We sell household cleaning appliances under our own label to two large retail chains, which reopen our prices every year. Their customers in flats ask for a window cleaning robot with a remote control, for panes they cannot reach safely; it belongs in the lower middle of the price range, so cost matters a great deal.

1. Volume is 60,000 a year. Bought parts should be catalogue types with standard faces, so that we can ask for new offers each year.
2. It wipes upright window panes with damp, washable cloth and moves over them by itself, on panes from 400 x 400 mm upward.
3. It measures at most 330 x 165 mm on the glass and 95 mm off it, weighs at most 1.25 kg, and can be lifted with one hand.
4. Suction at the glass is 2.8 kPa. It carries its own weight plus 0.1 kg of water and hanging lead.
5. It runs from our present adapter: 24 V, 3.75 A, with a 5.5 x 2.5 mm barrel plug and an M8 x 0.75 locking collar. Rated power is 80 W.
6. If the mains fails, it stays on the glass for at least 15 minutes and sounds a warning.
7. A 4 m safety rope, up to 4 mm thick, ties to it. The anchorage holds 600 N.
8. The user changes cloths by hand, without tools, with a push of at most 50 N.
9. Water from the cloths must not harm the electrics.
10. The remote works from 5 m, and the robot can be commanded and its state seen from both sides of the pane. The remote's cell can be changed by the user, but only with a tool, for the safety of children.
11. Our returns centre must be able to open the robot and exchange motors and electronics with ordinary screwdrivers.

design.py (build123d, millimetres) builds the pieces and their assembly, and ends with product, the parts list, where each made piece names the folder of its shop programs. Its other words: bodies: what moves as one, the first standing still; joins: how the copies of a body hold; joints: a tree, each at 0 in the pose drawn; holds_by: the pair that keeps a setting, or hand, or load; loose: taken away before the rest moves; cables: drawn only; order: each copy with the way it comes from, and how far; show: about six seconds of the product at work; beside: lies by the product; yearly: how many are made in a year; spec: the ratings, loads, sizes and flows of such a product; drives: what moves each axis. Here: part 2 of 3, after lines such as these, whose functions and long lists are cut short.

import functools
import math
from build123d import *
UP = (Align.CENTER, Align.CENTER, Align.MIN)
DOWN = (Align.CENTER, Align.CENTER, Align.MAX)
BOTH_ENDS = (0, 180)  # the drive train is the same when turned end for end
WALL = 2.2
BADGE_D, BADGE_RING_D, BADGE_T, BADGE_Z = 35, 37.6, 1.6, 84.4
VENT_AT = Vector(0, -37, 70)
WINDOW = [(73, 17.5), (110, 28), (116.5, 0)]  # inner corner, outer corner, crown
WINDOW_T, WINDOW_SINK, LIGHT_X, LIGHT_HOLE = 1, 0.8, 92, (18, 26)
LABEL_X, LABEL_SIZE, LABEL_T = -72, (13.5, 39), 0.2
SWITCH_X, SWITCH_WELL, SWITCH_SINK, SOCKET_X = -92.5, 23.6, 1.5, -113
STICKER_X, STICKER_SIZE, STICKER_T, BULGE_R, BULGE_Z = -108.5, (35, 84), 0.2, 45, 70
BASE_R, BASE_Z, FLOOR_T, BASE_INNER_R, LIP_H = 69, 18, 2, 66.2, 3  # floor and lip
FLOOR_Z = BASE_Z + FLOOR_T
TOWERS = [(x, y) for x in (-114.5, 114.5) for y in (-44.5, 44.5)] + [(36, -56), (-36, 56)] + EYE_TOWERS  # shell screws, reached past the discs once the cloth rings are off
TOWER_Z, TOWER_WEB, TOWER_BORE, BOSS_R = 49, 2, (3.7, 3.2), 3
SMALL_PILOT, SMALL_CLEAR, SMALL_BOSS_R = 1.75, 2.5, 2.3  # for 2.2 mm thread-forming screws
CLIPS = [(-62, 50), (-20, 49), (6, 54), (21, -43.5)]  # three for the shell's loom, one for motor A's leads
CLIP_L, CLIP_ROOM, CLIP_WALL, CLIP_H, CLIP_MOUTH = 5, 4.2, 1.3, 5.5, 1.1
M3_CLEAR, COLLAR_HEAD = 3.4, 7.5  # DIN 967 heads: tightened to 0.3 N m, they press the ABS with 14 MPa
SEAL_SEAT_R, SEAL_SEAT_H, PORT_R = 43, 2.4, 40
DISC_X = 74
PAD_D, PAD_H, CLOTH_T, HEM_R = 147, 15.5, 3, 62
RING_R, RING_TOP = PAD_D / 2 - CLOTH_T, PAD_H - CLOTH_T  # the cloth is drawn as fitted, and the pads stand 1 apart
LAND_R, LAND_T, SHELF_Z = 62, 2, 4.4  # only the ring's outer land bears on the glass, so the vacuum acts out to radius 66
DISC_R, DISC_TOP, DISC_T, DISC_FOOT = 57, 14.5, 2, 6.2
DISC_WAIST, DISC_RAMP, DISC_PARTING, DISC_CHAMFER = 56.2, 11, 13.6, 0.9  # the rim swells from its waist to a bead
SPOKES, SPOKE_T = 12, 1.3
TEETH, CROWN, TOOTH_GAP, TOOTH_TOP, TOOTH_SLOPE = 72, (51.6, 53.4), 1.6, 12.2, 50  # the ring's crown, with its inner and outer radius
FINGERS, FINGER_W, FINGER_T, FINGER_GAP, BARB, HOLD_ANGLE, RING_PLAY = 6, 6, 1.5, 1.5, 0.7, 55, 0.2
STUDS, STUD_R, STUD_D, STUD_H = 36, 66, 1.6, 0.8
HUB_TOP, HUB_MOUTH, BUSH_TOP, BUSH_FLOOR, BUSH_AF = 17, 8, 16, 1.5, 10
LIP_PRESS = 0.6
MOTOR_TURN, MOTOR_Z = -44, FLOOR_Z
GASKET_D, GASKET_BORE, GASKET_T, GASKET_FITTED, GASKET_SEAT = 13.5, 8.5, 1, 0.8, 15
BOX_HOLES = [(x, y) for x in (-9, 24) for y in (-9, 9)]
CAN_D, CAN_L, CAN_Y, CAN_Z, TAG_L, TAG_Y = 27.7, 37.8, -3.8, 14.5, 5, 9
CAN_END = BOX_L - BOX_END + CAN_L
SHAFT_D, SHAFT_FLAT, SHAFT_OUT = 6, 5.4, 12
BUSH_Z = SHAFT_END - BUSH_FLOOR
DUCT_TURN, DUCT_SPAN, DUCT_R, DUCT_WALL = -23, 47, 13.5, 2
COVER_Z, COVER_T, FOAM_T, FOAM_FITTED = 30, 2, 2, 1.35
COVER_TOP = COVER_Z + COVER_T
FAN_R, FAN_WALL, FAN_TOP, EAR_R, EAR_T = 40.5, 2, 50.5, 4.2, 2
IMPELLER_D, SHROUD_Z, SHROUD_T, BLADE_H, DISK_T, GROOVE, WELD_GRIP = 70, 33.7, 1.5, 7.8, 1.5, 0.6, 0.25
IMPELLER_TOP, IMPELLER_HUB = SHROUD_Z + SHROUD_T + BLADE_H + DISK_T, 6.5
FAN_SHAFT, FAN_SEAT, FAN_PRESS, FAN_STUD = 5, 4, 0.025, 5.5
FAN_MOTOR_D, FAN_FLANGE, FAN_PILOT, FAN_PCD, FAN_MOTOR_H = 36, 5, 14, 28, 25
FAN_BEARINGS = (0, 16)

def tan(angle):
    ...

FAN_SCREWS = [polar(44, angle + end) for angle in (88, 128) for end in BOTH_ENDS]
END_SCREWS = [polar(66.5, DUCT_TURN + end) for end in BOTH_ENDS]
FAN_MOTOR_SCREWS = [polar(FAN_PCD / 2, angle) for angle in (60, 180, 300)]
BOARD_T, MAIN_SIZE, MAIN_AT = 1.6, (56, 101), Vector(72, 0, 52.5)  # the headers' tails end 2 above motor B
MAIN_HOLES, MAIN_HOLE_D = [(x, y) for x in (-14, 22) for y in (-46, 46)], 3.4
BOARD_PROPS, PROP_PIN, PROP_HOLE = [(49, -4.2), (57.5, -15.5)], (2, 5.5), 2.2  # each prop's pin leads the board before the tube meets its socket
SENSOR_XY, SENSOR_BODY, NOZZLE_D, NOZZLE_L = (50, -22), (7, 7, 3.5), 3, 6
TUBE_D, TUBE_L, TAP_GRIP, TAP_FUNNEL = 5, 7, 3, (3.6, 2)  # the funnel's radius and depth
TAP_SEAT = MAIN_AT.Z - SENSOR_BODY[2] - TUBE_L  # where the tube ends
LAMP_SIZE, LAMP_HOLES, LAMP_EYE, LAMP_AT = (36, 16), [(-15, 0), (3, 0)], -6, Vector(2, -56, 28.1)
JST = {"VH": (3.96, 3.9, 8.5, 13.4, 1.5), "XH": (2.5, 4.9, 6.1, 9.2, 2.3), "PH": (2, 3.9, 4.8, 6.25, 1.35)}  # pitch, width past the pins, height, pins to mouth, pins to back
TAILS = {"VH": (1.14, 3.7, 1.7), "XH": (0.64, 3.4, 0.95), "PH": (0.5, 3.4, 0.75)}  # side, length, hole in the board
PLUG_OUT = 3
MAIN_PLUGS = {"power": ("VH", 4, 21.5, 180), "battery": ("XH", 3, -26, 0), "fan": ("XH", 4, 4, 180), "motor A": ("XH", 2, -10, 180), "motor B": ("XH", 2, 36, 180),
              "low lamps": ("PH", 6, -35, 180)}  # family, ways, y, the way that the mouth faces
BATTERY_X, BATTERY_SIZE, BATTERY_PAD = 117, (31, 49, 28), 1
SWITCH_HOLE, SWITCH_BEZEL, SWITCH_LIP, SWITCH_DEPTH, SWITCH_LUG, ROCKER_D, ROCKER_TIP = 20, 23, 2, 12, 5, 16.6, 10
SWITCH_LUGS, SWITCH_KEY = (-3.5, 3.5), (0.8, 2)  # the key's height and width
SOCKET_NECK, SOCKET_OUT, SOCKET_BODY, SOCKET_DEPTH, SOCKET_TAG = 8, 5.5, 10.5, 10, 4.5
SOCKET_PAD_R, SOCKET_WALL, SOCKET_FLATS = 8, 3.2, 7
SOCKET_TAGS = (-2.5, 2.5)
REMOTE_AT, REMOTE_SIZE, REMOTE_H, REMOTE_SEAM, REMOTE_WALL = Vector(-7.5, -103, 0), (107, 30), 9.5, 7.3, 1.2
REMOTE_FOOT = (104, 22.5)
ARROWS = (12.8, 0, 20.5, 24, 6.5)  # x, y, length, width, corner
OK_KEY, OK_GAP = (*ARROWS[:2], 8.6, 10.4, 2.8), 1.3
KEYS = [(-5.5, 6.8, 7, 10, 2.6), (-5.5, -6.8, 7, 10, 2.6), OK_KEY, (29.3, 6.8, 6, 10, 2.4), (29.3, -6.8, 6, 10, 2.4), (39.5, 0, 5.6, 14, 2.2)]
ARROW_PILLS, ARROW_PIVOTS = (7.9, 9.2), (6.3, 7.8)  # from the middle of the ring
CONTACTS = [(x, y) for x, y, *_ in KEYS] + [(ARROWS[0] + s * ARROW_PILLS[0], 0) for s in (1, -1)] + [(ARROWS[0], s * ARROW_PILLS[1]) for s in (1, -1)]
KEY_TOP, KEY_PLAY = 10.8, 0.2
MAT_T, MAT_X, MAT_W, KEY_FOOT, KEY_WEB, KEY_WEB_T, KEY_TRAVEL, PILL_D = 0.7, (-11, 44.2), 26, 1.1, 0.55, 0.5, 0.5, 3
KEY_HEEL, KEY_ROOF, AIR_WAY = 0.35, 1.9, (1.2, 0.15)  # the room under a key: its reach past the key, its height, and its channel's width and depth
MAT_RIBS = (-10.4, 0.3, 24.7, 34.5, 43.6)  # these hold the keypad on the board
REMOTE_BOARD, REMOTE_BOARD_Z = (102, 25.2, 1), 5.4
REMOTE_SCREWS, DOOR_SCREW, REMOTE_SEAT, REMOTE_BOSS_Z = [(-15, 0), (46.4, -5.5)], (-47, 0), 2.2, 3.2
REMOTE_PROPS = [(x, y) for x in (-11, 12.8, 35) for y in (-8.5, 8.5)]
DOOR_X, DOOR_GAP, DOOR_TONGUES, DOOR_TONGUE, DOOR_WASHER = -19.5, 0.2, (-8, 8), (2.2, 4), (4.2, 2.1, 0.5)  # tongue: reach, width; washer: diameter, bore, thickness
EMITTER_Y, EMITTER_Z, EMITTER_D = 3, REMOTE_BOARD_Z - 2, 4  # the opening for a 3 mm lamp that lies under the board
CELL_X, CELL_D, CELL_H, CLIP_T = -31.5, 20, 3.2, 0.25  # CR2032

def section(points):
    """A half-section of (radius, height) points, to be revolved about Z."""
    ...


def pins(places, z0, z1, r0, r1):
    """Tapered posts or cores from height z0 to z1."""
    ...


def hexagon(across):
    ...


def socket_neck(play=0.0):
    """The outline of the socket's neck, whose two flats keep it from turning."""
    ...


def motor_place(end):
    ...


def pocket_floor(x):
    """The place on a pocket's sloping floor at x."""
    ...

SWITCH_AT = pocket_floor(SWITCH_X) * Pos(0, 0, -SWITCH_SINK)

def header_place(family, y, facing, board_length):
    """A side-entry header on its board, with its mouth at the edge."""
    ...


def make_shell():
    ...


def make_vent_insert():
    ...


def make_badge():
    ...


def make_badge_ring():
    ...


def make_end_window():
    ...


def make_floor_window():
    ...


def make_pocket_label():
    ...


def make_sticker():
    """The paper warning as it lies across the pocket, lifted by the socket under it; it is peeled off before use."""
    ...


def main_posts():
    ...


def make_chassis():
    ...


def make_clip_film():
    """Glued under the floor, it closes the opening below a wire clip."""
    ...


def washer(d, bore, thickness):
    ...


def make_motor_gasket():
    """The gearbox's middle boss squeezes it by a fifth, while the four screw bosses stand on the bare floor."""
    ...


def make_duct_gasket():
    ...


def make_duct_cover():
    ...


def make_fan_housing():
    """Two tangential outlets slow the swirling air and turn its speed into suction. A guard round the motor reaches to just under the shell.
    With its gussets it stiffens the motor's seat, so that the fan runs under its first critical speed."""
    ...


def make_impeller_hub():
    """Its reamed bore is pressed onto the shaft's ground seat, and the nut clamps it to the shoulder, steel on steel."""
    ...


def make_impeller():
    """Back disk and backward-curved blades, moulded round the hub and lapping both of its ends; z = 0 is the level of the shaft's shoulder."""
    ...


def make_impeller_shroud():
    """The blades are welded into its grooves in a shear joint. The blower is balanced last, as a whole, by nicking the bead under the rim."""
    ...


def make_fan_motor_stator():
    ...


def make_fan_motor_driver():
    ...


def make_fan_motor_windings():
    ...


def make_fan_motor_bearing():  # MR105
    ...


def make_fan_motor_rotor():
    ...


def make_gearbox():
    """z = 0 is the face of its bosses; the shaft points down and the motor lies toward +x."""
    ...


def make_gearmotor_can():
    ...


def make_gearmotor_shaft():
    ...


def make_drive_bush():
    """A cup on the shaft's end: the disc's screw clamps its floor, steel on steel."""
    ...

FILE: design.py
def make_disc():
    """Its hub is moulded round the drive bush, and laps both of its ends."""
    web, guard, mouth, inner = DISC_TOP - DISC_T, CLOTH_T + 0.6, HUB_MOUTH / 2, DISC_WAIST - 1.9
    side = SPOKE_T / 2 - 0.1
    shoulder = BUSH_Z + side * tan(TOOTH_SLOPE)
    with BuildPart() as spoke:  # its pointed edge slides down the crown's teeth into a gap, and drives the ring
        with BuildSketch(Plane.YZ.offset(6.5)) as rib:
            Polygon((-SPOKE_T / 2, web), (-side, shoulder), (0, BUSH_Z), (side, shoulder), (SPOKE_T / 2, web), align=None)
            fillet(rib.vertices().group_by(Axis.Y)[0], 0.2)
        extrude(amount=inner - 6)
    with BuildPart() as disc:
        revolve(section([(3.2, BUSH_Z), (3.3, guard), (5, guard), (5.1, BUSH_Z - 1.2), (7.1, BUSH_Z - 1.2), (7.3, web), (inner, web), (inner + 0.15, DISC_FOOT), (DISC_WAIST - 0.4, DISC_FOOT),
                         (DISC_WAIST - 0.06, DISC_FOOT + 0.6), (DISC_WAIST, DISC_RAMP), (DISC_R, DISC_PARTING), (DISC_R - 0.04, DISC_TOP - DISC_CHAMFER / tan(HOLD_ANGLE)), (DISC_R - 0.04 - DISC_CHAMFER, DISC_TOP),
                         (7.3, DISC_TOP), (7.2, HUB_TOP), (mouth + 0.5, HUB_TOP), (mouth, BUSH_TOP)]))
        fillet(disc.edges().filter_by(GeomType.CIRCLE).filter_by_position(Axis.Z, web, web), 0.6)
        with PolarLocations(0, SPOKES):  # the spokes also keep the cloth from being drawn in
            add(spoke.part)
        with BuildSketch(Plane.XY.offset(web)) as air:  # air openings
            Circle(PORT_R - 1)
            Circle(16, mode=Mode.SUBTRACT)
            with PolarLocations(PORT_R / 2, SPOKES):
                Rectangle(PORT_R, 4, mode=Mode.SUBTRACT)
            fillet(air.vertices(), 1.5)
        extrude(amount=DISC_T, mode=Mode.SUBTRACT)
        extrude(hexagon(BUSH_AF).moved(Pos(0, 0, BUSH_Z)), amount=BUSH_TOP - BUSH_Z, mode=Mode.SUBTRACT)
    return disc.part


def crown_tooth():
    """One of the pointed teeth between which the disc's spokes settle."""
    inner, outer = CROWN
    half = math.pi * outer / TEETH - TOOTH_GAP / 2
    shoulder = TOOTH_TOP - half * tan(TOOTH_SLOPE)
    with BuildPart() as tooth:
        with BuildSketch(Plane.YZ.offset(inner - 1)) as gable:
            Polygon((-half, DISC_FOOT), (half, DISC_FOOT), (half - 0.04, shoulder), (0, TOOTH_TOP), (0.04 - half, shoulder), align=None)
            fillet(gable.vertices().group_by(Axis.Y)[-1], 0.1)
        extrude(amount=outer - inner + 2)
        with BuildSketch(Plane.XY.offset(DISC_FOOT)):
            with Locations(((inner + outer) / 2, 0)):
                Rectangle(outer - inner, 3 * half)
        extrude(amount=TOOTH_TOP - DISC_FOOT, taper=2, mode=Mode.INTERSECT)
    return tooth.part


def make_cloth_ring():
    """It goes on at any angle: the crown turns it into mesh before the fingers rub. The six fingers then climb the disc's ramp under about 35 N, and hook over its edge with 25 N each; a thumb on the rim peels them off one by one."""
    seat, tip, land = DISC_R + RING_PLAY, DISC_R - BARB, CLOTH_T + LAND_T
    hook = DISC_TOP - (tip - (DISC_R - 0.04 - DISC_CHAMFER)) / tan(HOLD_ANGLE)  # here the barb's tip lies on the disc's chamfer
    top = hook + 0.3 + (seat + 0.1 - tip) / tan(25)
    finger = section([(seat, DISC_FOOT), (seat + FINGER_T + 0.1, DISC_FOOT), (seat + FINGER_T - 0.05, top), (seat + 0.1, top), (tip, hook + 0.3), (tip, hook), (seat + 0.08, hook - (seat + 0.08 - tip) / tan(HOLD_ANGLE))])
    finger_arc, inner = math.degrees(FINGER_W / seat), CROWN[0] - 0.6
    with BuildPart() as ring:
        revolve(section([(inner, SHELF_Z), (LAND_R - (SHELF_Z - CLOTH_T), SHELF_Z), (LAND_R, CLOTH_T), (RING_R, CLOTH_T), (RING_R - 0.1, RING_TOP), (RING_R - 2.1, RING_TOP), (RING_R - 2.25, land),
                         (LAND_R + 0.8, land), (LAND_R + 0.8 - (DISC_FOOT - land), DISC_FOOT), (seat + 1.8, DISC_FOOT), (seat + 1.7, DISC_TOP), (seat + 0.5, DISC_TOP), (seat + 0.08, DISC_PARTING),
                         (seat, DISC_FOOT), (inner, DISC_FOOT)]))
        fillet(ring.edges().filter_by(GeomType.CIRCLE).filter_by_position(Axis.Z, land, land).sort_by(SortBy.RADIUS)[-1], 0.6)
        fillet(ring.edges().filter_by(GeomType.CIRCLE).filter_by(lambda e: e.radius > RING_R - 0.5), 1.5)
        with BuildSketch(Plane.XY.offset(DISC_TOP)):  # gaps in the guide wall free the fingers
            with PolarLocations(seat + 1, FINGERS):
                Rectangle(5, FINGER_W + 2 * FINGER_GAP)
        extrude(amount=DISC_FOOT - DISC_TOP, taper=1, mode=Mode.SUBTRACT)
        for k in range(FINGERS):
            revolve(finger.rotate(Axis.Z, k * 360 / FINGERS - finger_arc / 2), Axis.Z, finger_arc)
        with PolarLocations(0, TEETH, 180 / TEETH):
            add(crown_tooth())
        with Locations((0, 0, CLOTH_T)):  # studs bite into the cloth's back and drive it
            with PolarLocations(STUD_R, STUDS):
                Cone(STUD_D / 2 - 0.2, STUD_D / 2, STUD_H, align=DOWN)
    return ring.part


def cloth_form(inset):
    with BuildPart() as form:
        with Locations((0, 0, inset)):
            Cylinder(PAD_D / 2 - inset, PAD_H - 2 * inset, align=UP)
        fillet(form.edges().group_by(Axis.Z)[0], 4.5 - inset)
        fillet(form.edges().group_by(Axis.Z)[-1], 4.5 - inset)
    return form.part


def make_cloth():
    """A microfibre bonnet. Its elastic hem, an eighth smaller than the ring, draws in over it and pulls the cloth onto the studs."""
    with BuildPart() as cloth:
        add(cloth_form(0))  # it is cut flat and gathered by its sewn-in elastic
        add(cloth_form(CLOTH_T), mode=Mode.SUBTRACT)
        add(pins([(0, 0)], PAD_H / 2, PAD_H, HEM_R, HEM_R), mode=Mode.SUBTRACT)
        fillet(cloth.edges(Select.LAST).filter_by(GeomType.CIRCLE).sort_by(Axis.Z)[0], CLOTH_T - 0.1)
    return cloth.part


def make_lip_seal():
    """z = 0 lies against the chassis. The greased lip is drawn free, as far into the disc as it is bent; the outside air presses it on further."""
    r, bore, tip = SEAL_SEAT_R, SEAL_SEAT_R + 0.05, DISC_TOP - BASE_Z - LIP_PRESS
    with BuildPart() as seal:
        revolve(section([(bore, 0), (r + 2.4, 0), (r + 2.4, -1.4), (r + 6.6, tip + 0.6), (r + 6.6, tip), (r + 6, tip), (r + 2.2, -2.2), (bore, -2.2)]))
    return seal.part


def make_hub_seal():
    """z = 0 lies against the chassis, round the shaft's hole. The disc's hub turns in its greased bead, which is drawn free, a little into the hub."""
    with BuildPart() as ring:
        revolve(section([(4.8, 0), (8.6, 0), (8.6, -2.6), (7.7, -2.6), (7.05, -1.9), (7.05, -1.7), (7.8, -1.2), (7.8, -0.5), (4.8, -0.5)]))
    return ring.part


# ---------------------------------------------------------------- electrics

def plate(size, thickness, holes, d):
    with BuildPart() as board:
        with BuildSketch():
            RectangleRounded(*size, 2)
            with Locations(*holes):
                Circle(d / 2, mode=Mode.SUBTRACT)
        extrude(amount=thickness)
    return board.part


def tail_holes(family, ways, y, facing, board_length):
    """The holes for a header's pins."""
    pitch, hole = JST[family][0], TAILS[family][2]
    at = header_place(family, y, facing, board_length).position
    return pins([(at.X, y + (k - (ways - 1) / 2) * pitch) for k in range(ways)], 0, BOARD_T, hole / 2, hole / 2)


def prop_holes():
    return [(x - MAIN_AT.X, y - MAIN_AT.Y) for x, y in BOARD_PROPS]


def make_main_board():
    with BuildPart() as board:
        add(plate(MAIN_SIZE, BOARD_T, MAIN_HOLES, MAIN_HOLE_D))
        add(pins(prop_holes(), 0, BOARD_T, PROP_HOLE / 2, PROP_HOLE / 2), mode=Mode.SUBTRACT)
        for header in MAIN_PLUGS.values():
            add(tail_holes(*header, MAIN_SIZE[0]), mode=Mode.SUBTRACT)
    return board.part


def make_lamp_board():
    with BuildPart() as board:
        add(plate(LAMP_SIZE, BOARD_T, LAMP_HOLES, SMALL_CLEAR))
        add(tail_holes("PH", 6, 0, 0, LAMP_SIZE[0]), mode=Mode.SUBTRACT)
    return board.part


def make_header(family, ways):
    """A side-entry JST header: its pins stand in a row along y at the origin, and its mouth faces +x."""
    (pitch, more, high, reach, back), (side, tail, _) = JST[family], TAILS[family]
    wide = (ways - 1) * pitch + more
    with BuildPart() as header:
        with Locations(((reach - back) / 2, 0)):
            Box(reach + back, wide, high, align=UP)
        with Locations((reach, 0, high / 2)):
            Box(1.4 * reach, wide - 1.4, high - 1.4, mode=Mode.SUBTRACT)
        with Locations((reach, 0, high)):
            Box(reach, 1.7, 2, mode=Mode.SUBTRACT)  # keyway
        with GridLocations(0, pitch, 1, ways):
            Box(side, side, tail, align=DOWN)
    return header.part


def make_plug(family, ways):
    pitch, more, high, reach, _ = JST[family]
    wide = (ways - 1) * pitch + more
    with BuildPart() as plug:
        with Locations((0.3 * reach, 0, high / 2)):
            Box(0.7 * reach + PLUG_OUT, wide - 1.4, high - 1.36, align=(Align.MIN, Align.CENTER, Align.CENTER))  # a friction fit
        with Locations((reach + PLUG_OUT - 0.5, 0, high / 2)):
            Box(1, wide, high - 1.4)  # finger grip
        with Locations((0.8 * reach, 0, high)):
            Box(0.5 * reach, 1.5, 1, align=DOWN)  # key
    return plug.part


def make_pressure_sensor():
    with BuildPart() as sensor:
        Box(*SENSOR_BODY, align=DOWN)
        Cylinder(NOZZLE_D / 2, SENSOR_BODY[2] + NOZZLE_L, align=DOWN)
        chamfer(sensor.edges().group_by(Axis.Z)[0], 0.4)
        add(pins([(0, 0)], -SENSOR_BODY[2] - NOZZLE_L, -2, 0.5, 0.5), mode=Mode.SUBTRACT)
    return sensor.part


def make_pressure_tube():
    """It is pushed onto the sensor's nozzle first, which keeps it straight as it enters the tap."""
    with BuildPart() as tube:
        with BuildSketch():
            Circle(TUBE_D / 2)
            Circle(NOZZLE_D / 2 - 0.1, mode=Mode.SUBTRACT)
        extrude(amount=TUBE_L)
    return tube.part


def make_battery():
    with BuildPart() as pack:
        Box(*BATTERY_SIZE, align=UP)
        fillet(pack.edges(), 2)
    return pack.part


def make_battery_pad():
    with BuildPart() as pad:
        with BuildSketch():
            RectangleRounded(BATTERY_SIZE[0] - 4, BATTERY_SIZE[1] - 4, 2)
        extrude(amount=BATTERY_PAD)
    return pad.part


def make_switch_body():
    r = SWITCH_HOLE / 2 - 0.15
    with BuildPart() as body:
        Cylinder(SWITCH_BEZEL / 2, SWITCH_LIP, align=UP)
        fillet(body.edges().group_by(Axis.Z)[-1], SWITCH_LIP / 2)
        Cylinder(r, SWITCH_DEPTH, align=DOWN)
        Box(r + SWITCH_KEY[0], SWITCH_KEY[1], SWITCH_DEPTH / 2, align=(Align.MAX, Align.CENTER, Align.MAX))  # key against turning
        with BuildSketch(Plane.YZ):  # sprung wings catch behind the panel
            for s in (-1, 1):
                Polygon(*[(s * y, z) for y, z in ((r - 1, -WALL), (r - 1, 1 - SWITCH_DEPTH), (r - 0.2, 1 - SWITCH_DEPTH), (r + 0.7, -WALL - 0.6), (r + 0.2, -WALL))][::s], align=None)
        extrude(amount=1.5, both=True)
        Sphere(ROCKER_D / 2 + 0.2, mode=Mode.SUBTRACT)
        with Locations(*[(0, y, -SWITCH_DEPTH) for y in SWITCH_LUGS]):
            Box(3.6, 0.8, SWITCH_LUG, align=DOWN)  # solder lugs
    return body.part


def make_switch_rocker():
    r, up = ROCKER_D / 2, SWITCH_LIP - 0.2
    with BuildPart() as rocker:
        with Locations(Rot(ROCKER_TIP, 0, 0)):
            Sphere(r)
            with Locations((0, 0, -r / 2)):
                Box(2 * r, 2 * r, r, align=DOWN, mode=Mode.SUBTRACT)
            for side, align in ((1, Align.MIN), (-1, Align.MAX)):
                with Locations(Location((0, 0, up), (side * ROCKER_TIP, 0, 0))):
                    Box(3 * r, 3 * r, 2 * r, align=(Align.CENTER, align, Align.MIN), mode=Mode.SUBTRACT)
    return rocker.part


def make_socket():
    with BuildPart() as socket:
        add(pins([(0, 0)], -SOCKET_DEPTH, -SOCKET_WALL, SOCKET_BODY / 2, SOCKET_BODY / 2))
        extrude(socket_neck().moved(Pos(0, 0, -SOCKET_WALL)), amount=SOCKET_WALL + SOCKET_OUT)
        add(pins([(0, 0)], -3, SOCKET_OUT, 2.85, 2.85), mode=Mode.SUBTRACT)
        add(pins([(0, 0)], -3, SOCKET_OUT - 1, 1.25, 1.25))
        with Locations(*[(x, 0, -SOCKET_DEPTH) for x in SOCKET_TAGS]):
            Box(0.4, 2.2, SOCKET_TAG, align=DOWN)
    return socket.part


def make_socket_nut():
    with BuildPart() as nut:
        with BuildSketch():
            Circle(6)
            with PolarLocations(6, 24):  # knurled, to be turned by hand
                Circle(0.4, mode=Mode.SUBTRACT)
            Circle(SOCKET_NECK / 2, mode=Mode.SUBTRACT)
        extrude(amount=2)
    return nut.part


# ---------------------------------------------------------------- remote control

def key_outline(key, more=0.0):
    x, y, length, width, corner = key
    with BuildSketch() as outline:
        with Locations((x, y)):
            RectangleRounded(length + 2 * more, width + 2 * more, corner + more)
    return outline.sketch


def key_body(key, rows):
    """A key's outline through rows of (growth, height)."""
    with BuildPart() as body:
        loft([key_outline(key, more).moved(Pos(0, 0, z)) for more, z in rows], ruled=True)
    return body.part


def make_remote_front():
    under, mat = REMOTE_H - REMOTE_WALL, REMOTE_BOARD_Z + REMOTE_BOARD[2] + MAT_T
    with BuildPart() as front:
        with BuildSketch(Plane.XY.offset(REMOTE_SEAM)):
            RectangleRounded(*REMOTE_SIZE, 1.5)
        extrude(amount=REMOTE_H - REMOTE_SEAM, taper=2)
        fillet(front.edges().group_by(Axis.Z)[-1], 0.5)
        with BuildSketch(Plane.XY.offset(REMOTE_SEAM)):
            RectangleRounded(*[s - 2 * REMOTE_WALL for s in REMOTE_SIZE], 0.5)
        extrude(amount=under - REMOTE_SEAM, mode=Mode.SUBTRACT)
        for key in (ARROWS, *KEYS):
            if key != OK_KEY:
                extrude(key_outline(key, KEY_PLAY).moved(Pos(0, 0, under)), amount=REMOTE_WALL, mode=Mode.SUBTRACT)
        # All that follows is inside
        with Locations(*[(x, 0, under) for x in MAT_RIBS]):
            Box(1, MAT_W - 2, under - mat + 0.04, align=DOWN)
        for places, low in ((REMOTE_SCREWS, REMOTE_BOSS_Z), ([DOOR_SCREW], REMOTE_BOSS_Z + DOOR_WASHER[2])):  # the door's boss leaves room for the washer
            add(pins(places, low, under, SMALL_BOSS_R - 0.2, SMALL_BOSS_R - 0.1))
            add(pins(places, low, under, SMALL_PILOT / 2 + 0.03, SMALL_PILOT / 2 - 0.03), mode=Mode.SUBTRACT)
    return front.part


def remote_hull(inset):
    """The back as a solid body; with an inset, the room in it."""
    with BuildPart() as hull:
        for z in (inset, REMOTE_SEAM):
            length, width = (foot + (top - foot) * z / REMOTE_SEAM for foot, top in zip(REMOTE_FOOT, REMOTE_SIZE))
            with BuildSketch(Plane.XY.offset(z)):
                RectangleRounded(length - 2 * inset, width - 2.2 * inset, 1.5 - inset * 0.8)
        loft(ruled=True)
    return hull.part


def remote_tray(screws, boss_z=REMOTE_BOSS_Z):
    """The back and the cell door as one tray, with a cup at each screw that takes the front's boss."""
    with BuildPart() as tray:
        add(remote_hull(0))
        add(remote_hull(REMOTE_WALL), mode=Mode.SUBTRACT)
        add(pins(screws, REMOTE_WALL, boss_z + 0.7, 3.6, 3.4))
        add(pins(screws, REMOTE_BOSS_Z, boss_z + 0.7, SMALL_BOSS_R - 0.1, SMALL_BOSS_R + 0.1), mode=Mode.SUBTRACT)
        add(pins(screws, 0, REMOTE_SEAT, 2.45, 2.35) + pins(screws, REMOTE_SEAT, REMOTE_BOSS_Z, SMALL_CLEAR / 2, SMALL_CLEAR / 2), mode=Mode.SUBTRACT)
    return tray.part


def door_seam(side):
    """The plane in which the back (1) or the door (-1) ends; it leans for draft."""
    return Plane((DOOR_X + side * DOOR_GAP / 2, 0, 0), z_dir=(side, 0, -tan(1)))


def emitter_opening():
    """The infrared lamp looks out here."""
    with BuildPart() as opening:
        with BuildSketch(Plane.YZ.offset(REMOTE_SIZE[0] / 2 - 4)):
            with Locations((EMITTER_Y, EMITTER_Z - EMITTER_D / 2)):
                Trapezoid(EMITTER_D, REMOTE_SEAM, 91, align=(Align.CENTER, Align.MIN))
        extrude(amount=5)
    return opening.part


def make_remote_back():
    """It holds the board and the keypad against the front, and stays on while the cell is changed."""
    with BuildPart() as back:
        add(remote_tray(REMOTE_SCREWS))
        # All that follows is inside or underneath
        split(bisect_by=door_seam(1))
        add(pins(REMOTE_PROPS, REMOTE_WALL, REMOTE_BOARD_Z, 1, 0.85))
        add(emitter_opening(), mode=Mode.SUBTRACT)
    return back.part


def make_cell_door():
    """The rear of the back. Its tongues hook over the back's floor, and a captive screw shuts it; with it off, the cell slides out sideways."""
    reach, wide = DOOR_TONGUE
    with BuildPart() as door:
        add(remote_tray([DOOR_SCREW], REMOTE_BOSS_Z + DOOR_WASHER[2]))
        split(bisect_by=door_seam(-1))
        with Locations(*[(DOOR_X - 2.5, y, REMOTE_WALL) for y in DOOR_TONGUES]):
            Box(reach + 2.5, wide, 0.9, align=(Align.MIN, Align.CENTER, Align.MIN))
    return door.part


def web_underside(more):
    """Rows of (growth, height) from the board, along the underside of a key's web, and up inside its skirt; with more, so much further into the rubber."""
    low, slope = REMOTE_BOARD_Z + REMOTE_BOARD[2], (KEY_FOOT - MAT_T) / KEY_WEB
    level = low + KEY_FOOT - KEY_WEB_T * math.hypot(1, slope) + more
    return [(KEY_HEEL + more, low), (KEY_HEEL + more, level - slope * KEY_HEEL), (more - KEY_WEB_T, level + slope * KEY_WEB_T), (more - KEY_WEB_T - 0.05, low + KEY_ROOF + more)]


def key_room(key, more=0.0):
    """The room under a key, within its sloping web; with more, so much larger all round."""
    return key_body(key, web_underside(more))


def ok_foot(more=0.0):
    """The rib that stands on the board between OK and the arrows, with the ring's inner web; the room in it is OK's own."""
    return key_body(OK_KEY, [(OK_GAP - growth, z) for growth, z in web_underside(more)])


def make_remote_keypad():
    """Silicone of 40 Shore A. Each key hangs on its own web, which slopes gently so that it bends under a finger. OK stands apart within the ring of arrows: both webs there rise from a rib on the board, so that neither key carries the other down."""
    low = REMOTE_BOARD_Z + REMOTE_BOARD[2]
    mat, foot, roof = low + MAT_T, low + KEY_FOOT, low + KEY_ROOF
    outside, groove = [(KEY_WEB, mat), (0, foot), (0, KEY_TOP)], [(OK_GAP - KEY_WEB, mat), (OK_GAP, foot), (OK_GAP, KEY_TOP)]
    with BuildPart() as keypad:
        with BuildSketch(Plane.XY.offset(low)):
            with Locations((sum(MAT_X) / 2, 0)):
                RectangleRounded(MAT_X[1] - MAT_X[0], MAT_W, 2)
        extrude(amount=MAT_T)
        add(key_body(ARROWS, outside))
        add(key_body(OK_KEY, groove), mode=Mode.SUBTRACT)
        add([key_body(key, outside) for key in KEYS])
        fillet(keypad.edges().group_by(Axis.Z)[-1], 0.5)
        # All that follows is underneath
        add([key_room(ARROWS) - ok_foot(), *[key_room(key) for key in KEYS]], mode=Mode.SUBTRACT)
        with Locations(*[(x, 0, low) for x in sorted({key[0] for key in KEYS})]):  # the air under the keys comes and goes through these
            Box(AIR_WAY[0], MAT_W, AIR_WAY[1], align=UP, mode=Mode.SUBTRACT)
        add(pins(CONTACTS, low + KEY_TRAVEL, roof + 0.1, PILL_D / 2, PILL_D / 2))  # their tips are carbon pills, moulded in
        pivots = [(ARROWS[0] + sx * ARROW_PIVOTS[0], sy * ARROW_PIVOTS[1]) for sx in (1, -1) for sy in (1, -1)]
        add(pins(pivots, low + KEY_TRAVEL / 2, roof + 0.1, 0.7, 0.9))  # between the arrows, so that a hard press closes only one
    return keypad.part


def make_remote_board():
    return plate(REMOTE_BOARD[:2], REMOTE_BOARD[2], [*REMOTE_SCREWS, DOOR_SCREW], 2 * SMALL_BOSS_R)


def make_coin_cell():
    with BuildPart() as cell:
        Cylinder(CELL_D / 2, CELL_H, align=DOWN)
        fillet(cell.edges().group_by(Axis.Z)[-1], 0.6)
    return cell.part


def make_cell_clip():
    """A retainer that is soldered under the board; the cell slides in from -y, over two fingers that press it onto the board's pad."""
    half, deep = CELL_D / 2 + 0.1, CELL_H + 0.4
    with BuildPart() as clip:
        with BuildSketch(Plane.XZ):
            with BuildLine():
                Polyline((-half - 1.4, 0), (-half, 0), (-half, -deep), (half, -deep), (half, 0), (half + 1.4, 0))
                offset(amount=CLIP_T, side=Side.RIGHT, kind=Kind.INTERSECTION)
            make_face()
        extrude(amount=5, both=True)
        with Locations((0, 0, -deep)):
            Box(5, half + CLIP_T, CLIP_T, align=(Align.CENTER, Align.MIN, Align.MAX))
            with Locations((0, half, 0)):
                Box(5, CLIP_T, 2.5, align=(Align.CENTER, Align.MIN, Align.MIN))  # back stop
            with GridLocations(8, 0, 2, 1):
                Box(3, 4, deep - CELL_H + 0.04, align=UP)
    return clip.part


# ---------------------------------------------------------------- standard parts

def make_pan_screw(d, length, head_d, head_h, point):
    with BuildPart() as screw:
        Cylinder(head_d / 2, head_h, align=UP)
        fillet(screw.edges().group_by(Axis.Z)[-1], 0.45 * head_h)
        revolve(section([(0, 0), (0, -length), (0.1 * d if point else 0.38 * d, -length), (d / 2, (0.8 if point else 0.12) * d - length), (d / 2, 0)]))
        with Locations((0, 0, head_h)):
            for turn in (0, 90):
                Box(0.5 * head_d, 0.12 * head_d, 0.55 * head_h, rotation=(0, 0, turn), align=DOWN, mode=Mode.SUBTRACT)
    return screw.part


def make_collar_screw(length):
    """DIN 967 M3: a pan head with a collar. A dry nylon patch on its thread locks it, and does the ABS no harm."""
    with BuildPart() as screw:
        add(make_pan_screw(3, length, 5.6, 2.35, False))
        Cylinder(COLLAR_HEAD / 2, 0.7, align=UP)
    return screw.part


def make_door_washer():
    """It grips the thread of the door's screw, and keeps the screw in the door."""
    return washer(*DOOR_WASHER)


def make_nut():
    with BuildPart() as nut:
        with BuildSketch():
            RegularPolygon(2.75, 6, major_radius=False)
        extrude(amount=2.4)
        add(pins([(0, 0)], 2.4, 4, 2.6, 2.2))  # collar with the nylon insert
        Cylinder(1.5, 4, align=UP, mode=Mode.SUBTRACT)
    return nut.part


def make_washer():
    return washer(7, 3.2, 0.5)


MOTORS = [motor_place(end) for end in BOTH_ENDS]
DISCS = [Pos(0, 0, -MOTOR_Z) * motor for motor in MOTORS]
LAMP = Location(LAMP_AT, (180, 0, 0))
HEADERS = {name: Location(MAIN_AT) * header_place(family, y, facing, MAIN_SIZE[0]) for name, (family, _, y, facing) in MAIN_PLUGS.items()}
LAMP_HEADER = LAMP * header_place("PH", 0, 0, LAMP_SIZE[0])
FROM_BELOW = Rot(180, 0, 0)

if __name__ == "__main__":
    vent, gasket, seal, cloth, ring, disc, bush = make_vent_insert(), make_motor_gasket(), make_lip_seal(), make_cloth(), make_cloth_ring(), make_disc(), make_drive_bush()
    gearbox, can, shaft, bearing = make_gearbox(), make_gearmotor_can(), make_gearmotor_shaft(), make_fan_motor_bearing()
    hub_seal, film = make_hub_seal(), make_clip_film()
    header = {kind: make_header(*kind) for kind in {p[:2] for p in MAIN_PLUGS.values()}}
    plug = {kind: make_plug(*kind) for kind in header}
    m3x6, m3x8, disc_screw = make_collar_screw(6), make_collar_screw(8), make_pan_screw(3, 8, 5.6, 2.4, False)
    short_screw, long_screw = make_pan_screw(2.9, 9.5, 5.5, 2.4, True), make_pan_screw(2.9, 13, 5.5, 2.4, True)
    lamp_screw, remote_screw = make_pan_screw(2.2, 6.5, 4.2, 1.8, True), make_pan_screw(2.2, 5.5, 4.2, 1.8, True)
    fan, remote = Pos(0, 0, FAN_TOP), Location(REMOTE_AT)
    assembly = Compound(children=[
        Pos(0, 0, 0) * make_chassis(),  # Chassis-1
        Pos(0, 0, 0) * make_shell(),  # Shell-1
        *[Rot(0, 0, end) * Location(VENT_AT) * vent for end in BOTH_ENDS],  # Vent insert
        Pos(0, 0, BADGE_Z) * make_badge(),  # Badge-1
        Pos(0, 0, BADGE_Z) * make_badge_ring(),  # Badge ring-1
        pocket_floor(WINDOW[0][0]) * Pos(0, 0, -WINDOW_SINK) * make_end_window(),  # End window-1
        Pos(LAMP_AT.X + LAMP_EYE, LAMP_AT.Y, BASE_Z + WINDOW_SINK - WINDOW_T) * make_floor_window(),  # Floor window-1
        *[Pos(x, y, BASE_Z) * film for x, y in CLIPS],  # Clip film
        pocket_floor(LABEL_X) * make_pocket_label(),  # Pocket label-1
        Pos(STICKER_X, 0, BULGE_Z) * make_sticker(),  # Warning sticker-1
        SWITCH_AT * make_switch_body(),  # Switch body-1
        SWITCH_AT * make_switch_rocker(),  # Switch rocker-1
        pocket_floor(SOCKET_X) * make_socket(),  # Power socket-1
        pocket_floor(SOCKET_X) * make_socket_nut(),  # Socket nut-1
        *[Pos(x, y, TOWER_Z - TOWER_WEB) * FROM_BELOW * short_screw for x, y in TOWERS],  # Shell screw
        *[motor * Pos(0, 0, -GASKET_FITTED) * gasket for motor in MOTORS],  # Motor gasket
        *[motor * gearbox for motor in MOTORS],  # Gearbox
        *[motor * can for motor in MOTORS],  # Disc motor
        *[motor * shaft for motor in MOTORS],  # Output shaft
        *[motor * Pos(x, y, BASE_Z - MOTOR_Z) * FROM_BELOW * m3x8 for motor in MOTORS for x, y in BOX_HOLES],  # Gearbox screw
        *[Pos(0, 0, BASE_Z) * place * seal for place in DISCS],  # Lip seal
        *[Pos(0, 0, BASE_Z) * place * hub_seal for place in DISCS],  # Hub seal
        *[place * disc for place in DISCS],  # Disc
        *[Pos(0, 0, BUSH_Z) * place * bush for place in DISCS],  # Drive bush
        *[Pos(0, 0, BUSH_Z) * place * FROM_BELOW * disc_screw for place in DISCS],  # Disc screw
        *[place * ring for place in DISCS],  # Cloth ring
        *[place * cloth for place in DISCS],  # Cloth
        Location((0, 0, COVER_Z - FOAM_T), (0, 0, DUCT_TURN)) * make_duct_gasket(),  # Duct gasket-1
        Pos(0, 0, COVER_Z) * make_duct_cover(),  # Duct cover-1
        *[Pos(x, y, COVER_TOP) * short_screw for x, y in END_SCREWS],  # Cover screw
        Pos(0, 0, COVER_TOP) * make_fan_housing(),  # Fan housing-1
        *[Pos(x, y, COVER_TOP + EAR_T) * long_screw for x, y in FAN_SCREWS],  # Housing screw
        fan * make_fan_motor_stator(),  # Fan stator-1
        fan * Pos(0, 0, FAN_FLANGE + 1) * make_fan_motor_driver(),  # Fan driver-1
        fan * Pos(0, 0, 10) * make_fan_motor_windings(),  # Fan windings-1
        *[fan * Pos(0, 0, z) * bearing for z in FAN_BEARINGS],  # Fan bearing
        fan * make_fan_motor_rotor(),  # Fan rotor-1
        *[Pos(x, y, FAN_TOP - FAN_WALL) * FROM_BELOW * m3x6 for x, y in FAN_MOTOR_SCREWS],  # Fan motor screw
        Pos(0, 0, IMPELLER_TOP) * make_impeller(),  # Impeller-1

        Pos(0, 0, IMPELLER_TOP - IMPELLER_HUB) * make_impeller_hub(),  # Impeller hub-1
        Pos(0, 0, SHROUD_Z) * make_impeller_shroud(),  # Impeller shroud-1
        Pos(0, 0, IMPELLER_TOP - IMPELLER_HUB) * FROM_BELOW * make_washer(),  # Impeller washer-1
        Pos(0, 0, IMPELLER_TOP - IMPELLER_HUB - 0.5) * FROM_BELOW * make_nut(),  # Impeller nut-1
        Location(MAIN_AT) * make_main_board(),  # Main board-1
        *[Pos(x, y, MAIN_AT.Z + BOARD_T) * short_screw for x, y in main_posts()],  # Board screw
        Pos(*SENSOR_XY, MAIN_AT.Z) * make_pressure_sensor(),  # Pressure sensor-1
        Pos(*SENSOR_XY, TAP_SEAT) * make_pressure_tube(),  # Pressure tube-1
        LAMP * make_lamp_board(),  # Lamp board-1
        *[LAMP * Pos(x, y) * FROM_BELOW * lamp_screw for x, y in LAMP_HOLES],  # Lamp screw
        HEADERS["power"] * header["VH", 4],  # Power header-1
        HEADERS["power"] * plug["VH", 4],  # Power plug-1
        HEADERS["battery"] * header["XH", 3],  # Battery header-1
        HEADERS["battery"] * plug["XH", 3],  # Battery plug-1
        HEADERS["fan"] * header["XH", 4],  # Fan header-1
        HEADERS["fan"] * plug["XH", 4],  # Fan plug-1
        *[HEADERS[name] * header["XH", 2] for name in ("motor A", "motor B")],  # Motor header
        *[HEADERS[name] * plug["XH", 2] for name in ("motor A", "motor B")],  # Motor plug
        *[place * header["PH", 6] for place in (HEADERS["low lamps"], LAMP_HEADER)],  # Lamp header
        *[place * plug["PH", 6] for place in (HEADERS["low lamps"], LAMP_HEADER)],  # Lamp plug
        Pos(BATTERY_X, 0, FLOOR_Z) * make_battery_pad(),  # Battery pad-1
        Pos(BATTERY_X, 0, FLOOR_Z + BATTERY_PAD) * make_battery(),  # Battery-1
        remote * make_remote_back(),  # Remote back-1
        remote * make_remote_front(),  # Remote front-1
        remote * make_remote_keypad(),  # Remote keypad-1
        remote * Pos(0, 0, REMOTE_BOARD_Z) * make_remote_board(),  # Remote board-1
        remote * Pos(CELL_X, 0, REMOTE_BOARD_Z) * make_cell_clip(),  # Cell clip-1
        remote * Pos(CELL_X, 0, REMOTE_BOARD_Z) * make_coin_cell(),  # Coin cell-1
        *[remote * Pos(x, y, REMOTE_SEAT) * FROM_BELOW * remote_screw for x, y in REMOTE_SCREWS],  # Remote screw
        remote * make_cell_door(),  # Cell door-1
        remote * Pos(*DOOR_SCREW, REMOTE_BOSS_Z) * make_door_washer(),  # Door washer-1
        remote * Pos(*DOOR_SCREW, REMOTE_SEAT) * FROM_BELOW * remote_screw,  # Door screw-1
    ])


def spot(place, x=0.0, y=0.0, z=0.0):
    return [round(v, 3) for v in (place * Pos(x, y, z)).position]


def way(place, x, y, z):
    return [round(b - a, 4) for a, b in zip(spot(place), spot(place, x, y, z))]


def copies(name, count):
    return [f"{name}-{k + 1}" for k in range(count)]


def made(name, material, finish, **more):
    return {name: {"folder": name.lower().replace(" ", "_"), "material": material, "finish": finish, **more}}


def bought(name, sold_as, material, finish, grams, **more):
    return {name: {"bought": sold_as, "material": material, "finish": finish, "grams": grams, **more}}


def thread(male, d, pitch, x, y, z0, z1):
    return {"male": male, "d": d, "pitch": pitch, "from": [x, y, z0], "to": [x, y, z1]}


def plug_end(place, family, ways, k, into=True):
    """Where the wire of way k enters the back of a plug; k = None is the middle of the row."""
    pitch, _, high, reach, _ = JST[family]
    y = 0 if k is None else (k - (ways - 1) / 2) * pitch
    return ["body", spot(place, reach + PLUG_OUT, y, high / 2), way(place, -1 if into else 1, 0, 0)]


def main_plug(name, k=None):
    return plug_end(HEADERS[name], *MAIN_PLUGS[name][:2], k)


def wire(d, colour, *through):
    return {"d": d, "finish": f"{colour} plastic", "through": [p if p[0] == "body" else ["body", list(p[0]), list(p[1])] for p in through]}


def clip_at(k):
    return *CLIPS[k], FLOOR_Z + CLIP_H / 2


def shell_wire(colour, k, *start):
    """One core of the shell's loom. Its loop lies in the empty rope end and is long enough to lay the shell beside the chassis; from there it is clipped to the floor, clear of the fan."""
    along, left = (1, 0, 0), (0, -1, 0)
    line = [((-108, -20, 47), (0, -1, -0.1), along), ((-108, -29, 39), (0, 0, -1), along), ((-108, -20, 31), (0, 1, 0), along), ((-108, 10, 31), (0, 1, 0), along),
            (clip_at(0), along, left), ((-36, 47.5, 23), along, left), (clip_at(1), along, left), (clip_at(2), along, left), ((16, 54, 34), (0, 0, 1), left), ((17, 42, 58), (0.3, -0.9, 0.3), (-3, -1, 0))]
    lane, level = (0.9 * (2 * bit - 1) for bit in divmod(k, 2))  # the four cores lie two by two
    core = [(Vector(at) + Vector(across).normalized() * lane + Vector(to).cross(Vector(across)).normalized() * level, to) for at, to, across in line]
    return wire(1.6, colour, *start, *[([round(v, 2) for v in at], to) for at, to in core], main_plug("power", k))


def motor_a_wire(colour, k, *start):
    """One of motor A's leads: over the lamp board, through its clip, and up over the fan housing's outlet."""
    x, y, z = clip_at(3)
    out = 1.6 * k - 0.8
    return wire(1.4, colour, *start, ((0, -50.5 - out, 37), (1, 0.2, -0.7)), ((9, -45.2 - out, 27), (1, 0.4, -0.9)), ((x, y - out, z), (1, 0, 0)), ((35 + out, -39, 33), (0.1, 0.1, 1)),
                ((35 + out, -31, 54), (-0.1, 0.8, 0.6)), ((33.5 + out, -17, 59), (0, 1, 0.1)), main_plug("motor A", k))


def fan_wire(d, colour, k):
    """One of the fan motor's four leads: out through the guard's slot, and over an arch that gives its plug room to be drawn."""
    y, z = 1.7 * (k % 2 - 0.5), FAN_TOP + FAN_FLANGE + 0.6 + 1.4 * (k // 2)
    end = main_plug("fan", k)
    side = end[1][1] - y
    arch = [((x, y + side * share, level), (run, side * lean, rise)) for x, share, level, run, lean, rise in ((23.8, 0.15, z + 4, 0.4, 0.03, 1), (29.5, 0.5, z + 8, 1, 0.05, 0), (35.2, 0.85, 61, 0.4, 0.03, -1))]
    return wire(d, colour, ((FAN_MOTOR_D / 2, y, z), (1, 0, 0)), *arch, end)


def switch_lug(k):
    return spot(SWITCH_AT, -1.8, SWITCH_LUGS[k], 1.5 - SWITCH_DEPTH - SWITCH_LUG), (-1, 0, 0)


def socket_tag(k):
    return spot(pocket_floor(SOCKET_X), SOCKET_TAGS[k], -1.1, 1.2 - SOCKET_DEPTH - SOCKET_TAG), (0, -1, 0)


def motor_tag(motor, side):
    return spot(MOTORS[motor], CAN_END + TAG_L - 1, CAN_Y + side * TAG_Y, CAN_Z + 1), (0, 0, 1)


def put(*names, come=(0, 0, 1), travel=60, **more):
    return {"put": list(names), "from": list(come), "travel": travel, **more}


def fitted(steps):
    """All the copies that the steps put in."""
    return [name for step in steps for name in (fitted(step["steps"]) if "group" in step else step["put"]) if not name.startswith("@")]


BELOW = (0, 0, -1)
GEARMOTOR = "worm gear motor 24 V 70 rpm, 385 motor with 260:1 gearbox, 1.5 N m, 1.05 A, 46 x 32, shaft 6 mm for 21 N of thrust and 12 N across"  # 60 rpm at that torque; a pad takes 2.5 N m times its friction coefficient
FAN_MOTOR = "brushless fan motor 24 V 50 W 19000 rpm, wound for 1500 rpm a volt, with lacquered speed-regulating driver for 11 to 28 V that draws 2.1 A at most, 36 x 25, shaft 5 mm"
COLLAR_SCREW = "pan head screw with collar DIN 967 M3x{}, with nylon locking patch"
SWITCH = "round rocker switch, hole 20, short body, on-off, 10 A"
SOCKET = "DC barrel socket, panel 5.5 x 2.5, M8 locking thread, 24 V 5 A, with knurled nut"
WHITE, BLACK = "#f2f2f8 plastic", "#151515 plastic"
PLUG_KINDS = {"Power": ("VH", 4, 1), "Battery": ("XH", 3, 1), "Fan": ("XH", 4, 1), "Motor": ("XH", 2, 2), "Lamp": ("PH", 6, 2)}  # family, ways, copies
LAMP_CORES = ("orange", "green", "blue", "red", "white", "black")  # red, green and blue lamp, 3.3 V, receiver, return
POCKET_UP = way(SWITCH_AT, 0, 0, 1)
BODIES = {
    **{f"disc {letter}": [f"{name}-{k}" for name in ("Output shaft", "Drive bush", "Disc", "Disc screw", "Cloth ring", "Cloth")] for k, letter in ((1, "A"), (2, "B"))},
    "fan": ["Fan rotor-1", "Impeller hub-1", "Impeller-1", "Impeller shroud-1", "Impeller washer-1", "Impeller nut-1"],
    "rocker": ["Switch rocker-1"],
    "sticker": ["Warning sticker-1"],
}
REMOTE = ["Remote back-1", "Remote front-1", "Remote keypad-1", "Remote board-1", "Cell clip-1", "Coin cell-1", *copies("Remote screw", 2), "Cell door-1", "Door washer-1", "Door screw-1"]
MAIN_HEADERS = ["Power header-1", "Battery header-1", "Fan header-1", *copies("Motor header", 2), "Lamp header-1"]
ORDER = [
    put("Chassis-1"),
    put("Floor window-1", *copies("Lip seal", 2), *copies("Hub seal", 2), *copies("Clip film", len(CLIPS)), come=BELOW, travel=10),
    put(*copies("Motor gasket", 2), "Battery pad-1"),
    *[put(f"Gearbox-{k}", f"Disc motor-{k}", f"Output shaft-{k}") for k in (1, 2)],
    put(*copies("Gearbox screw", 8), come=BELOW, travel=20),
    {"group": "lamps", "steps": [put("Lamp board-1"), put("Lamp header-2", come=BELOW, travel=10), put("Lamp plug-2", come=(1, 0, 0), travel=12)]},
    put("@lamps"), put(*copies("Lamp screw", 2)),
    {"group": "duct", "steps": [put("Duct cover-1"), put("Duct gasket-1", come=BELOW, travel=10)]},
    put("@duct"), put(*copies("Cover screw", 2)),
    {"group": "wheel", "steps": [put("Impeller hub-1"), put("Impeller-1", travel=15), put("Impeller shroud-1", come=BELOW, travel=15)]},  # the first two come out of the mould as one
    {"group": "blower", "steps": [put("Fan housing-1"), put("Fan stator-1", "Fan driver-1", "Fan windings-1", *copies("Fan bearing", 2), "Fan rotor-1"), put(*copies("Fan motor screw", 3), come=BELOW, travel=30),
                                  put("@wheel", come=BELOW, travel=30), put("Impeller washer-1", come=BELOW, travel=20), put("Impeller nut-1", come=BELOW, travel=20)]},
    put("@blower"), put(*copies("Housing screw", 4)),  # it goes in spun up and balanced to grade G6.3, through its open underside
    put("Battery-1"),
    {"group": "controller", "steps": [put("Main board-1"), put(*MAIN_HEADERS, travel=15), put("Pressure sensor-1", come=BELOW, travel=15), put("Pressure tube-1", come=BELOW, travel=15)]},
    put("@controller"), put(*copies("Board screw", 4)),
    put("Fan plug-1", *copies("Motor plug", 2), "Lamp plug-1", come=(-1, 0, 0), travel=12),
    put("Battery plug-1", come=(1, 0, 0), travel=12),
    {"group": "lid", "steps": [
        put("Shell-1"),
        *[{"put": [f"Vent insert-{k}"], "path": [[0, 6 * side, 0], [0, 0, -60]]} for k, side in ((1, 1), (2, -1))],
        put("Badge ring-1", "End window-1", "Pocket label-1", travel=25), put("Badge-1", travel=10),
        put("Switch body-1", "Switch rocker-1", come=POCKET_UP, travel=40),
        put("Power socket-1", come=[-v for v in POCKET_UP], travel=50), put("Socket nut-1", come=POCKET_UP, travel=25)]},  # the loom is soldered to the two on the bench, which makes them one spare
    put("Power plug-1", come=(-1, 0, 0), travel=12),  # with the shell lying beside the chassis, its one loom is plugged in and pressed into the clips
    put("@lid", travel=70), put(*copies("Shell screw", len(TOWERS)), come=BELOW, travel=45),
    *[step for k in (1, 2) for step in (
        {"group": f"hub {k}", "steps": [put(f"Drive bush-{k}"), put(f"Disc-{k}", travel=15)]},  # the two come out of the mould as one
        put(f"@hub {k}", come=BELOW, travel=20), put(f"Disc screw-{k}", come=BELOW, travel=20),
        {"group": f"pad {k}", "steps": [put(f"Cloth ring-{k}"), {"put": [f"Cloth-{k}"], "in_place": "opened"}]},  # its hem is stretched over the ring
        put(f"@pad {k}", come=BELOW, travel=20))],
    put("Warning sticker-1", travel=30),
    {"group": "sender", "steps": [put("Remote board-1"), put("Cell clip-1", come=BELOW, travel=10)]},
    {"group": "door", "steps": [put("Cell door-1"), put("Door washer-1", travel=10)]},
    {"group": "remote", "steps": [put("Remote front-1"), put("Remote keypad-1", come=BELOW, travel=15), put("@sender", come=BELOW, travel=15), put("Remote back-1", come=BELOW, travel=15),
                                  put(*copies("Remote screw", 2), come=BELOW, travel=15), put("Coin cell-1", come=(0, -1, 0), travel=28),
                                  {"put": ["@door"], "turn": {"at": spot(Location(REMOTE_AT), DOOR_X + DOOR_GAP / 2, 0, REMOTE_WALL), "axis": [0, -1, 0], "angle": 4}, "path": [[-3, 0, 0], [0, 0, -15]]},
                                  put("Door screw-1", come=BELOW, travel=15)]},  # its washer already holds it in the door when that goes on
    put("@remote", travel=20),
]

product = {
    "name": "Window cleaning robot",
    "yearly": 60000,
    "pieces": {
        **made("Chassis", "ABS", BLACK), **made("Shell", "ABS", WHITE), **made("Vent insert", "ABS", BLACK),
        **made("Badge", "acrylic", BLACK), **made("Badge ring", "ABS", "chrome"),
        **made("End window", "PC", BLACK), **made("Floor window", "PC", BLACK),  # a black grade that passes infrared and the lamps' glow
        **made("Pocket label", "PET", BLACK), **made("Clip film", "PET", BLACK), **made("Door washer", "PET", BLACK),
        **made("Motor gasket", "rubber EPDM", "black rubber"), **made("Duct gasket", "foam", "dark grey foam"), **made("Battery pad", "foam", "dark grey foam"),
        **made("Lip seal", "rubber NBR", "black rubber"), **made("Hub seal", "rubber NBR", "black rubber"), **made("Disc", "ABS", BLACK), **made("Drive bush", "sintered steel", "blackened steel"),
        **made("Cloth ring", "PP", BLACK), **made("Cloth", "fabric", "#f0dc0a fabric"),
        **made("Duct cover", "ABS", BLACK), **made("Fan housing", "ABS", "#3a3a3c plastic"),
        **made("Impeller", "PA6-GF30", "#d9d4c3 plastic"), **made("Impeller shroud", "PA6-GF30", "#d9d4c3 plastic"), **made("Impeller hub", "sintered steel", "blackened steel"),
        **made("Main board", "FR4", "green"), **made("Lamp board", "FR4", "green"), **made("Remote board", "FR4", "green"),
        **made("Remote front", "ABS", WHITE), **made("Remote back", "ABS", BLACK), **made("Cell door", "ABS", BLACK), **made("Remote keypad", "silicone", "black rubber"),
        **bought("Warning sticker", "peel-off paper label 84 x 35", "paper", "#f8f8fc plastic", 0.4, flexible=True),
        **bought("Gearbox", GEARMOTOR, "zinc alloy", "zinc alloy", 95, threads=[thread(False, 3, 0.5, x, y, 0, 7) for x, y in BOX_HOLES]),
        **bought("Disc motor", GEARMOTOR, "nickel steel", "nickel", 70),
        **bought("Output shaft", GEARMOTOR, "steel", "steel", 13, threads=[thread(False, 3, 0.5, 0, 0, -SHAFT_OUT, 0)]),
        **bought("Fan stator", FAN_MOTOR, "aluminium, anodised", "#1c1c1e paint", 16, threads=[thread(False, 3, 0.5, x, y, 0, FAN_FLANGE) for x, y in FAN_MOTOR_SCREWS]),
        **bought("Fan driver", FAN_MOTOR, "FR4", "green", 4), **bought("Fan windings", FAN_MOTOR, "copper on silicon steel", "copper", 26),
        **bought("Fan bearing", FAN_MOTOR, "steel", "steel", 1.3),
        **bought("Fan rotor", FAN_MOTOR, "steel", "blackened steel", 38, threads=[thread(True, 3, 0.5, 0, 0, IMPELLER_TOP - FAN_TOP - IMPELLER_HUB + 0.4, IMPELLER_TOP - FAN_TOP - IMPELLER_HUB - FAN_STUD)]),
        **bought("Battery", "lithium polymer battery pack 4S 14.8 V 750 mAh 10C, with protection board, balancer and thermistor", "foil pouch, lithium polymer", "#2a62c8 plastic", 74),
        **bought("Coin cell", "lithium coin cell CR2032, 3 V", "stainless steel", "nickel", 3),
        **bought("Cell clip", "coin cell retainer clip Keystone 3034, 20 mm", "phosphor bronze, nickel-plated", "nickel", 0.7, flexible=True),
        **bought("Switch body", SWITCH, "pa6", BLACK, 3.8), **bought("Switch rocker", SWITCH, "pc", BLACK, 1.6),
        **bought("Power socket", SOCKET, "brass, nickel-plated", "nickel", 4, threads=[thread(True, SOCKET_NECK, 0.75, 0, 0, -SOCKET_WALL, SOCKET_OUT)]),
        **bought("Socket nut", SOCKET, "brass, nickel-plated", "nickel", 1, threads=[thread(False, SOCKET_NECK, 0.75, 0, 0, 0, 2)]),
        **bought("Pressure sensor", "pressure sensor XGZP6859D, -5 to 0 kPa, 3.3 V", "pps, tinned leads", BLACK, 0.5),
        **bought("Pressure tube", "silicone tube 2.8 x 5", "silicone", "clear", 0.2, tube=TUBE_D),
        **{k: v for name, (family, ways, _) in PLUG_KINDS.items() for part, sold in (("header", "side-entry header"), ("plug", "crimp plug"))
           for k, v in bought(f"{name} {part}", f"JST {family} {sold}, {ways} ways", "pa6, tinned brass", "#efeadb plastic", 0.2 * ways).items()},
        **{name: {"bought": "TAPPING 2.9x9.5"} for name in ("Shell screw", "Cover screw", "Board screw")},
        "Housing screw": {"bought": "TAPPING 2.9x13"}, "Lamp screw": {"bought": "TAPPING 2.2x6.5"}, "Remote screw": {"bought": "TAPPING 2.2x5.5"},
        **bought("Gearbox screw", COLLAR_SCREW.format(8), "steel", "zinc steel", 0.9, threads=[thread(True, 3, 0.5, 0, 0, 0, -8)]),
        **bought("Fan motor screw", COLLAR_SCREW.format(6), "steel", "zinc steel", 0.8, threads=[thread(True, 3, 0.5, 0, 0, 0, -6)]),
        **bought("Disc screw", "pan head screw ISO 7045 M3x8, with nylon locking patch", "steel", "zinc steel", 0.7, threads=[thread(True, 3, 0.5, 0, 0, 0, -8)]),
        "Door screw": {"bought": "TAPPING 2.2x5.5"},
        "Impeller washer": {"bought": "ISO7089 M3"}, "Impeller nut": {"bought": "ISO10511 M3"},
    },
    "bodies": {"body": [name for name in fitted(ORDER) if not any(name in names for names in BODIES.values())], **BODIES},
    "joins": [
        *[[name, "Shell-1", "glue"] for name in (*copies("Vent insert", 2), "Badge-1", "Badge ring-1", "End window-1", "Pocket label-1")],
        *[[name, "Chassis-1", "glue"] for name in copies("Clip film", len(CLIPS))],
        ["Floor window-1", "Chassis-1", "glue"], ["Battery pad-1", "Chassis-1", "glue"], ["Battery-1", "Battery pad-1", "glue"], ["Duct gasket-1", "Duct cover-1", "glue"],  # the foams are self-adhesive
        ["Switch body-1", "Shell-1", "snap"], ["Impeller shroud-1", "Impeller-1", "weld"], ["Impeller-1", "Impeller hub-1", "overmould"], ["Impeller hub-1", "Fan rotor-1", "press"],
        *[join for k in (1, 2) for join in ([f"Lip seal-{k}", "Chassis-1", "glue"], [f"Hub seal-{k}", "Chassis-1", "glue"], [f"Disc-{k}", f"Drive bush-{k}", "overmould"], [f"Cloth ring-{k}", f"Disc-{k}", "snap"])],
        ["Pressure sensor-1", "Main board-1", "solder"], ["Pressure tube-1", "Duct cover-1", "press"], ["Pressure tube-1", "Pressure sensor-1", "press"],
        *[[name, "Main board-1", "solder"] for name in MAIN_HEADERS],
        ["Lamp header-2", "Lamp board-1", "solder"],
        *[[f"{name} plug-{k + 1}", f"{name} header-{k + 1}", "press"] for name, (_, _, count) in PLUG_KINDS.items() for k in range(count)],  # their contacts and ramps hold them, and they unplug
        ["Cell clip-1", "Remote board-1", "solder"], ["Coin cell-1", "Cell clip-1", "clamp"], ["Door washer-1", "Door screw-1", "press"],
        ["Remote board-1", "Remote back-1", "rests"], ["Remote keypad-1", "Remote board-1", "rests"],  # the remote's front holds both down
    ],
    "joints": [
        {"name": "disc A", "type": "hinge", "on": "body", "moves": "disc A", "at": [-DISC_X, 0, MOTOR_Z], "axis": [0, 0, 1]},
        {"name": "disc B", "type": "hinge", "on": "body", "moves": "disc B", "at": [DISC_X, 0, MOTOR_Z], "axis": [0, 0, 1]},
        {"name": "fan", "type": "hinge", "on": "body", "moves": "fan", "at": [0, 0, FAN_TOP], "axis": [0, 0, 1]},
        {"name": "rocker", "type": "hinge", "on": "body", "moves": "rocker", "at": spot(SWITCH_AT), "axis": way(SWITCH_AT, -1, 0, 0), "range": [0, 2 * ROCKER_TIP],
         "holds_by": ["Switch rocker-1", "Switch body-1"]},
        {"name": "sticker", "type": "slide", "on": "body", "moves": "sticker", "at": [STICKER_X, 0, BULGE_Z], "axis": [0, 0, 1], "range": [0, 40], "loose": True},  # it sticks there, and is peeled off before use
    ],
    "drives": [
        {"joint": "disc A", "by": ["Gearbox-1", "Output shaft-1"], "rated": 1.5, "peak": 2, "speed": 420},
        {"joint": "disc B", "by": ["Gearbox-2", "Output shaft-2"], "rated": 1.5, "peak": 2, "speed": 420},
        {"joint": "fan", "by": ["Fan stator-1", "Fan rotor-1"], "rated": 0.02, "peak": 0.04, "speed": 114000},  # the peak is for starting, where it takes less than the rated power
    ],
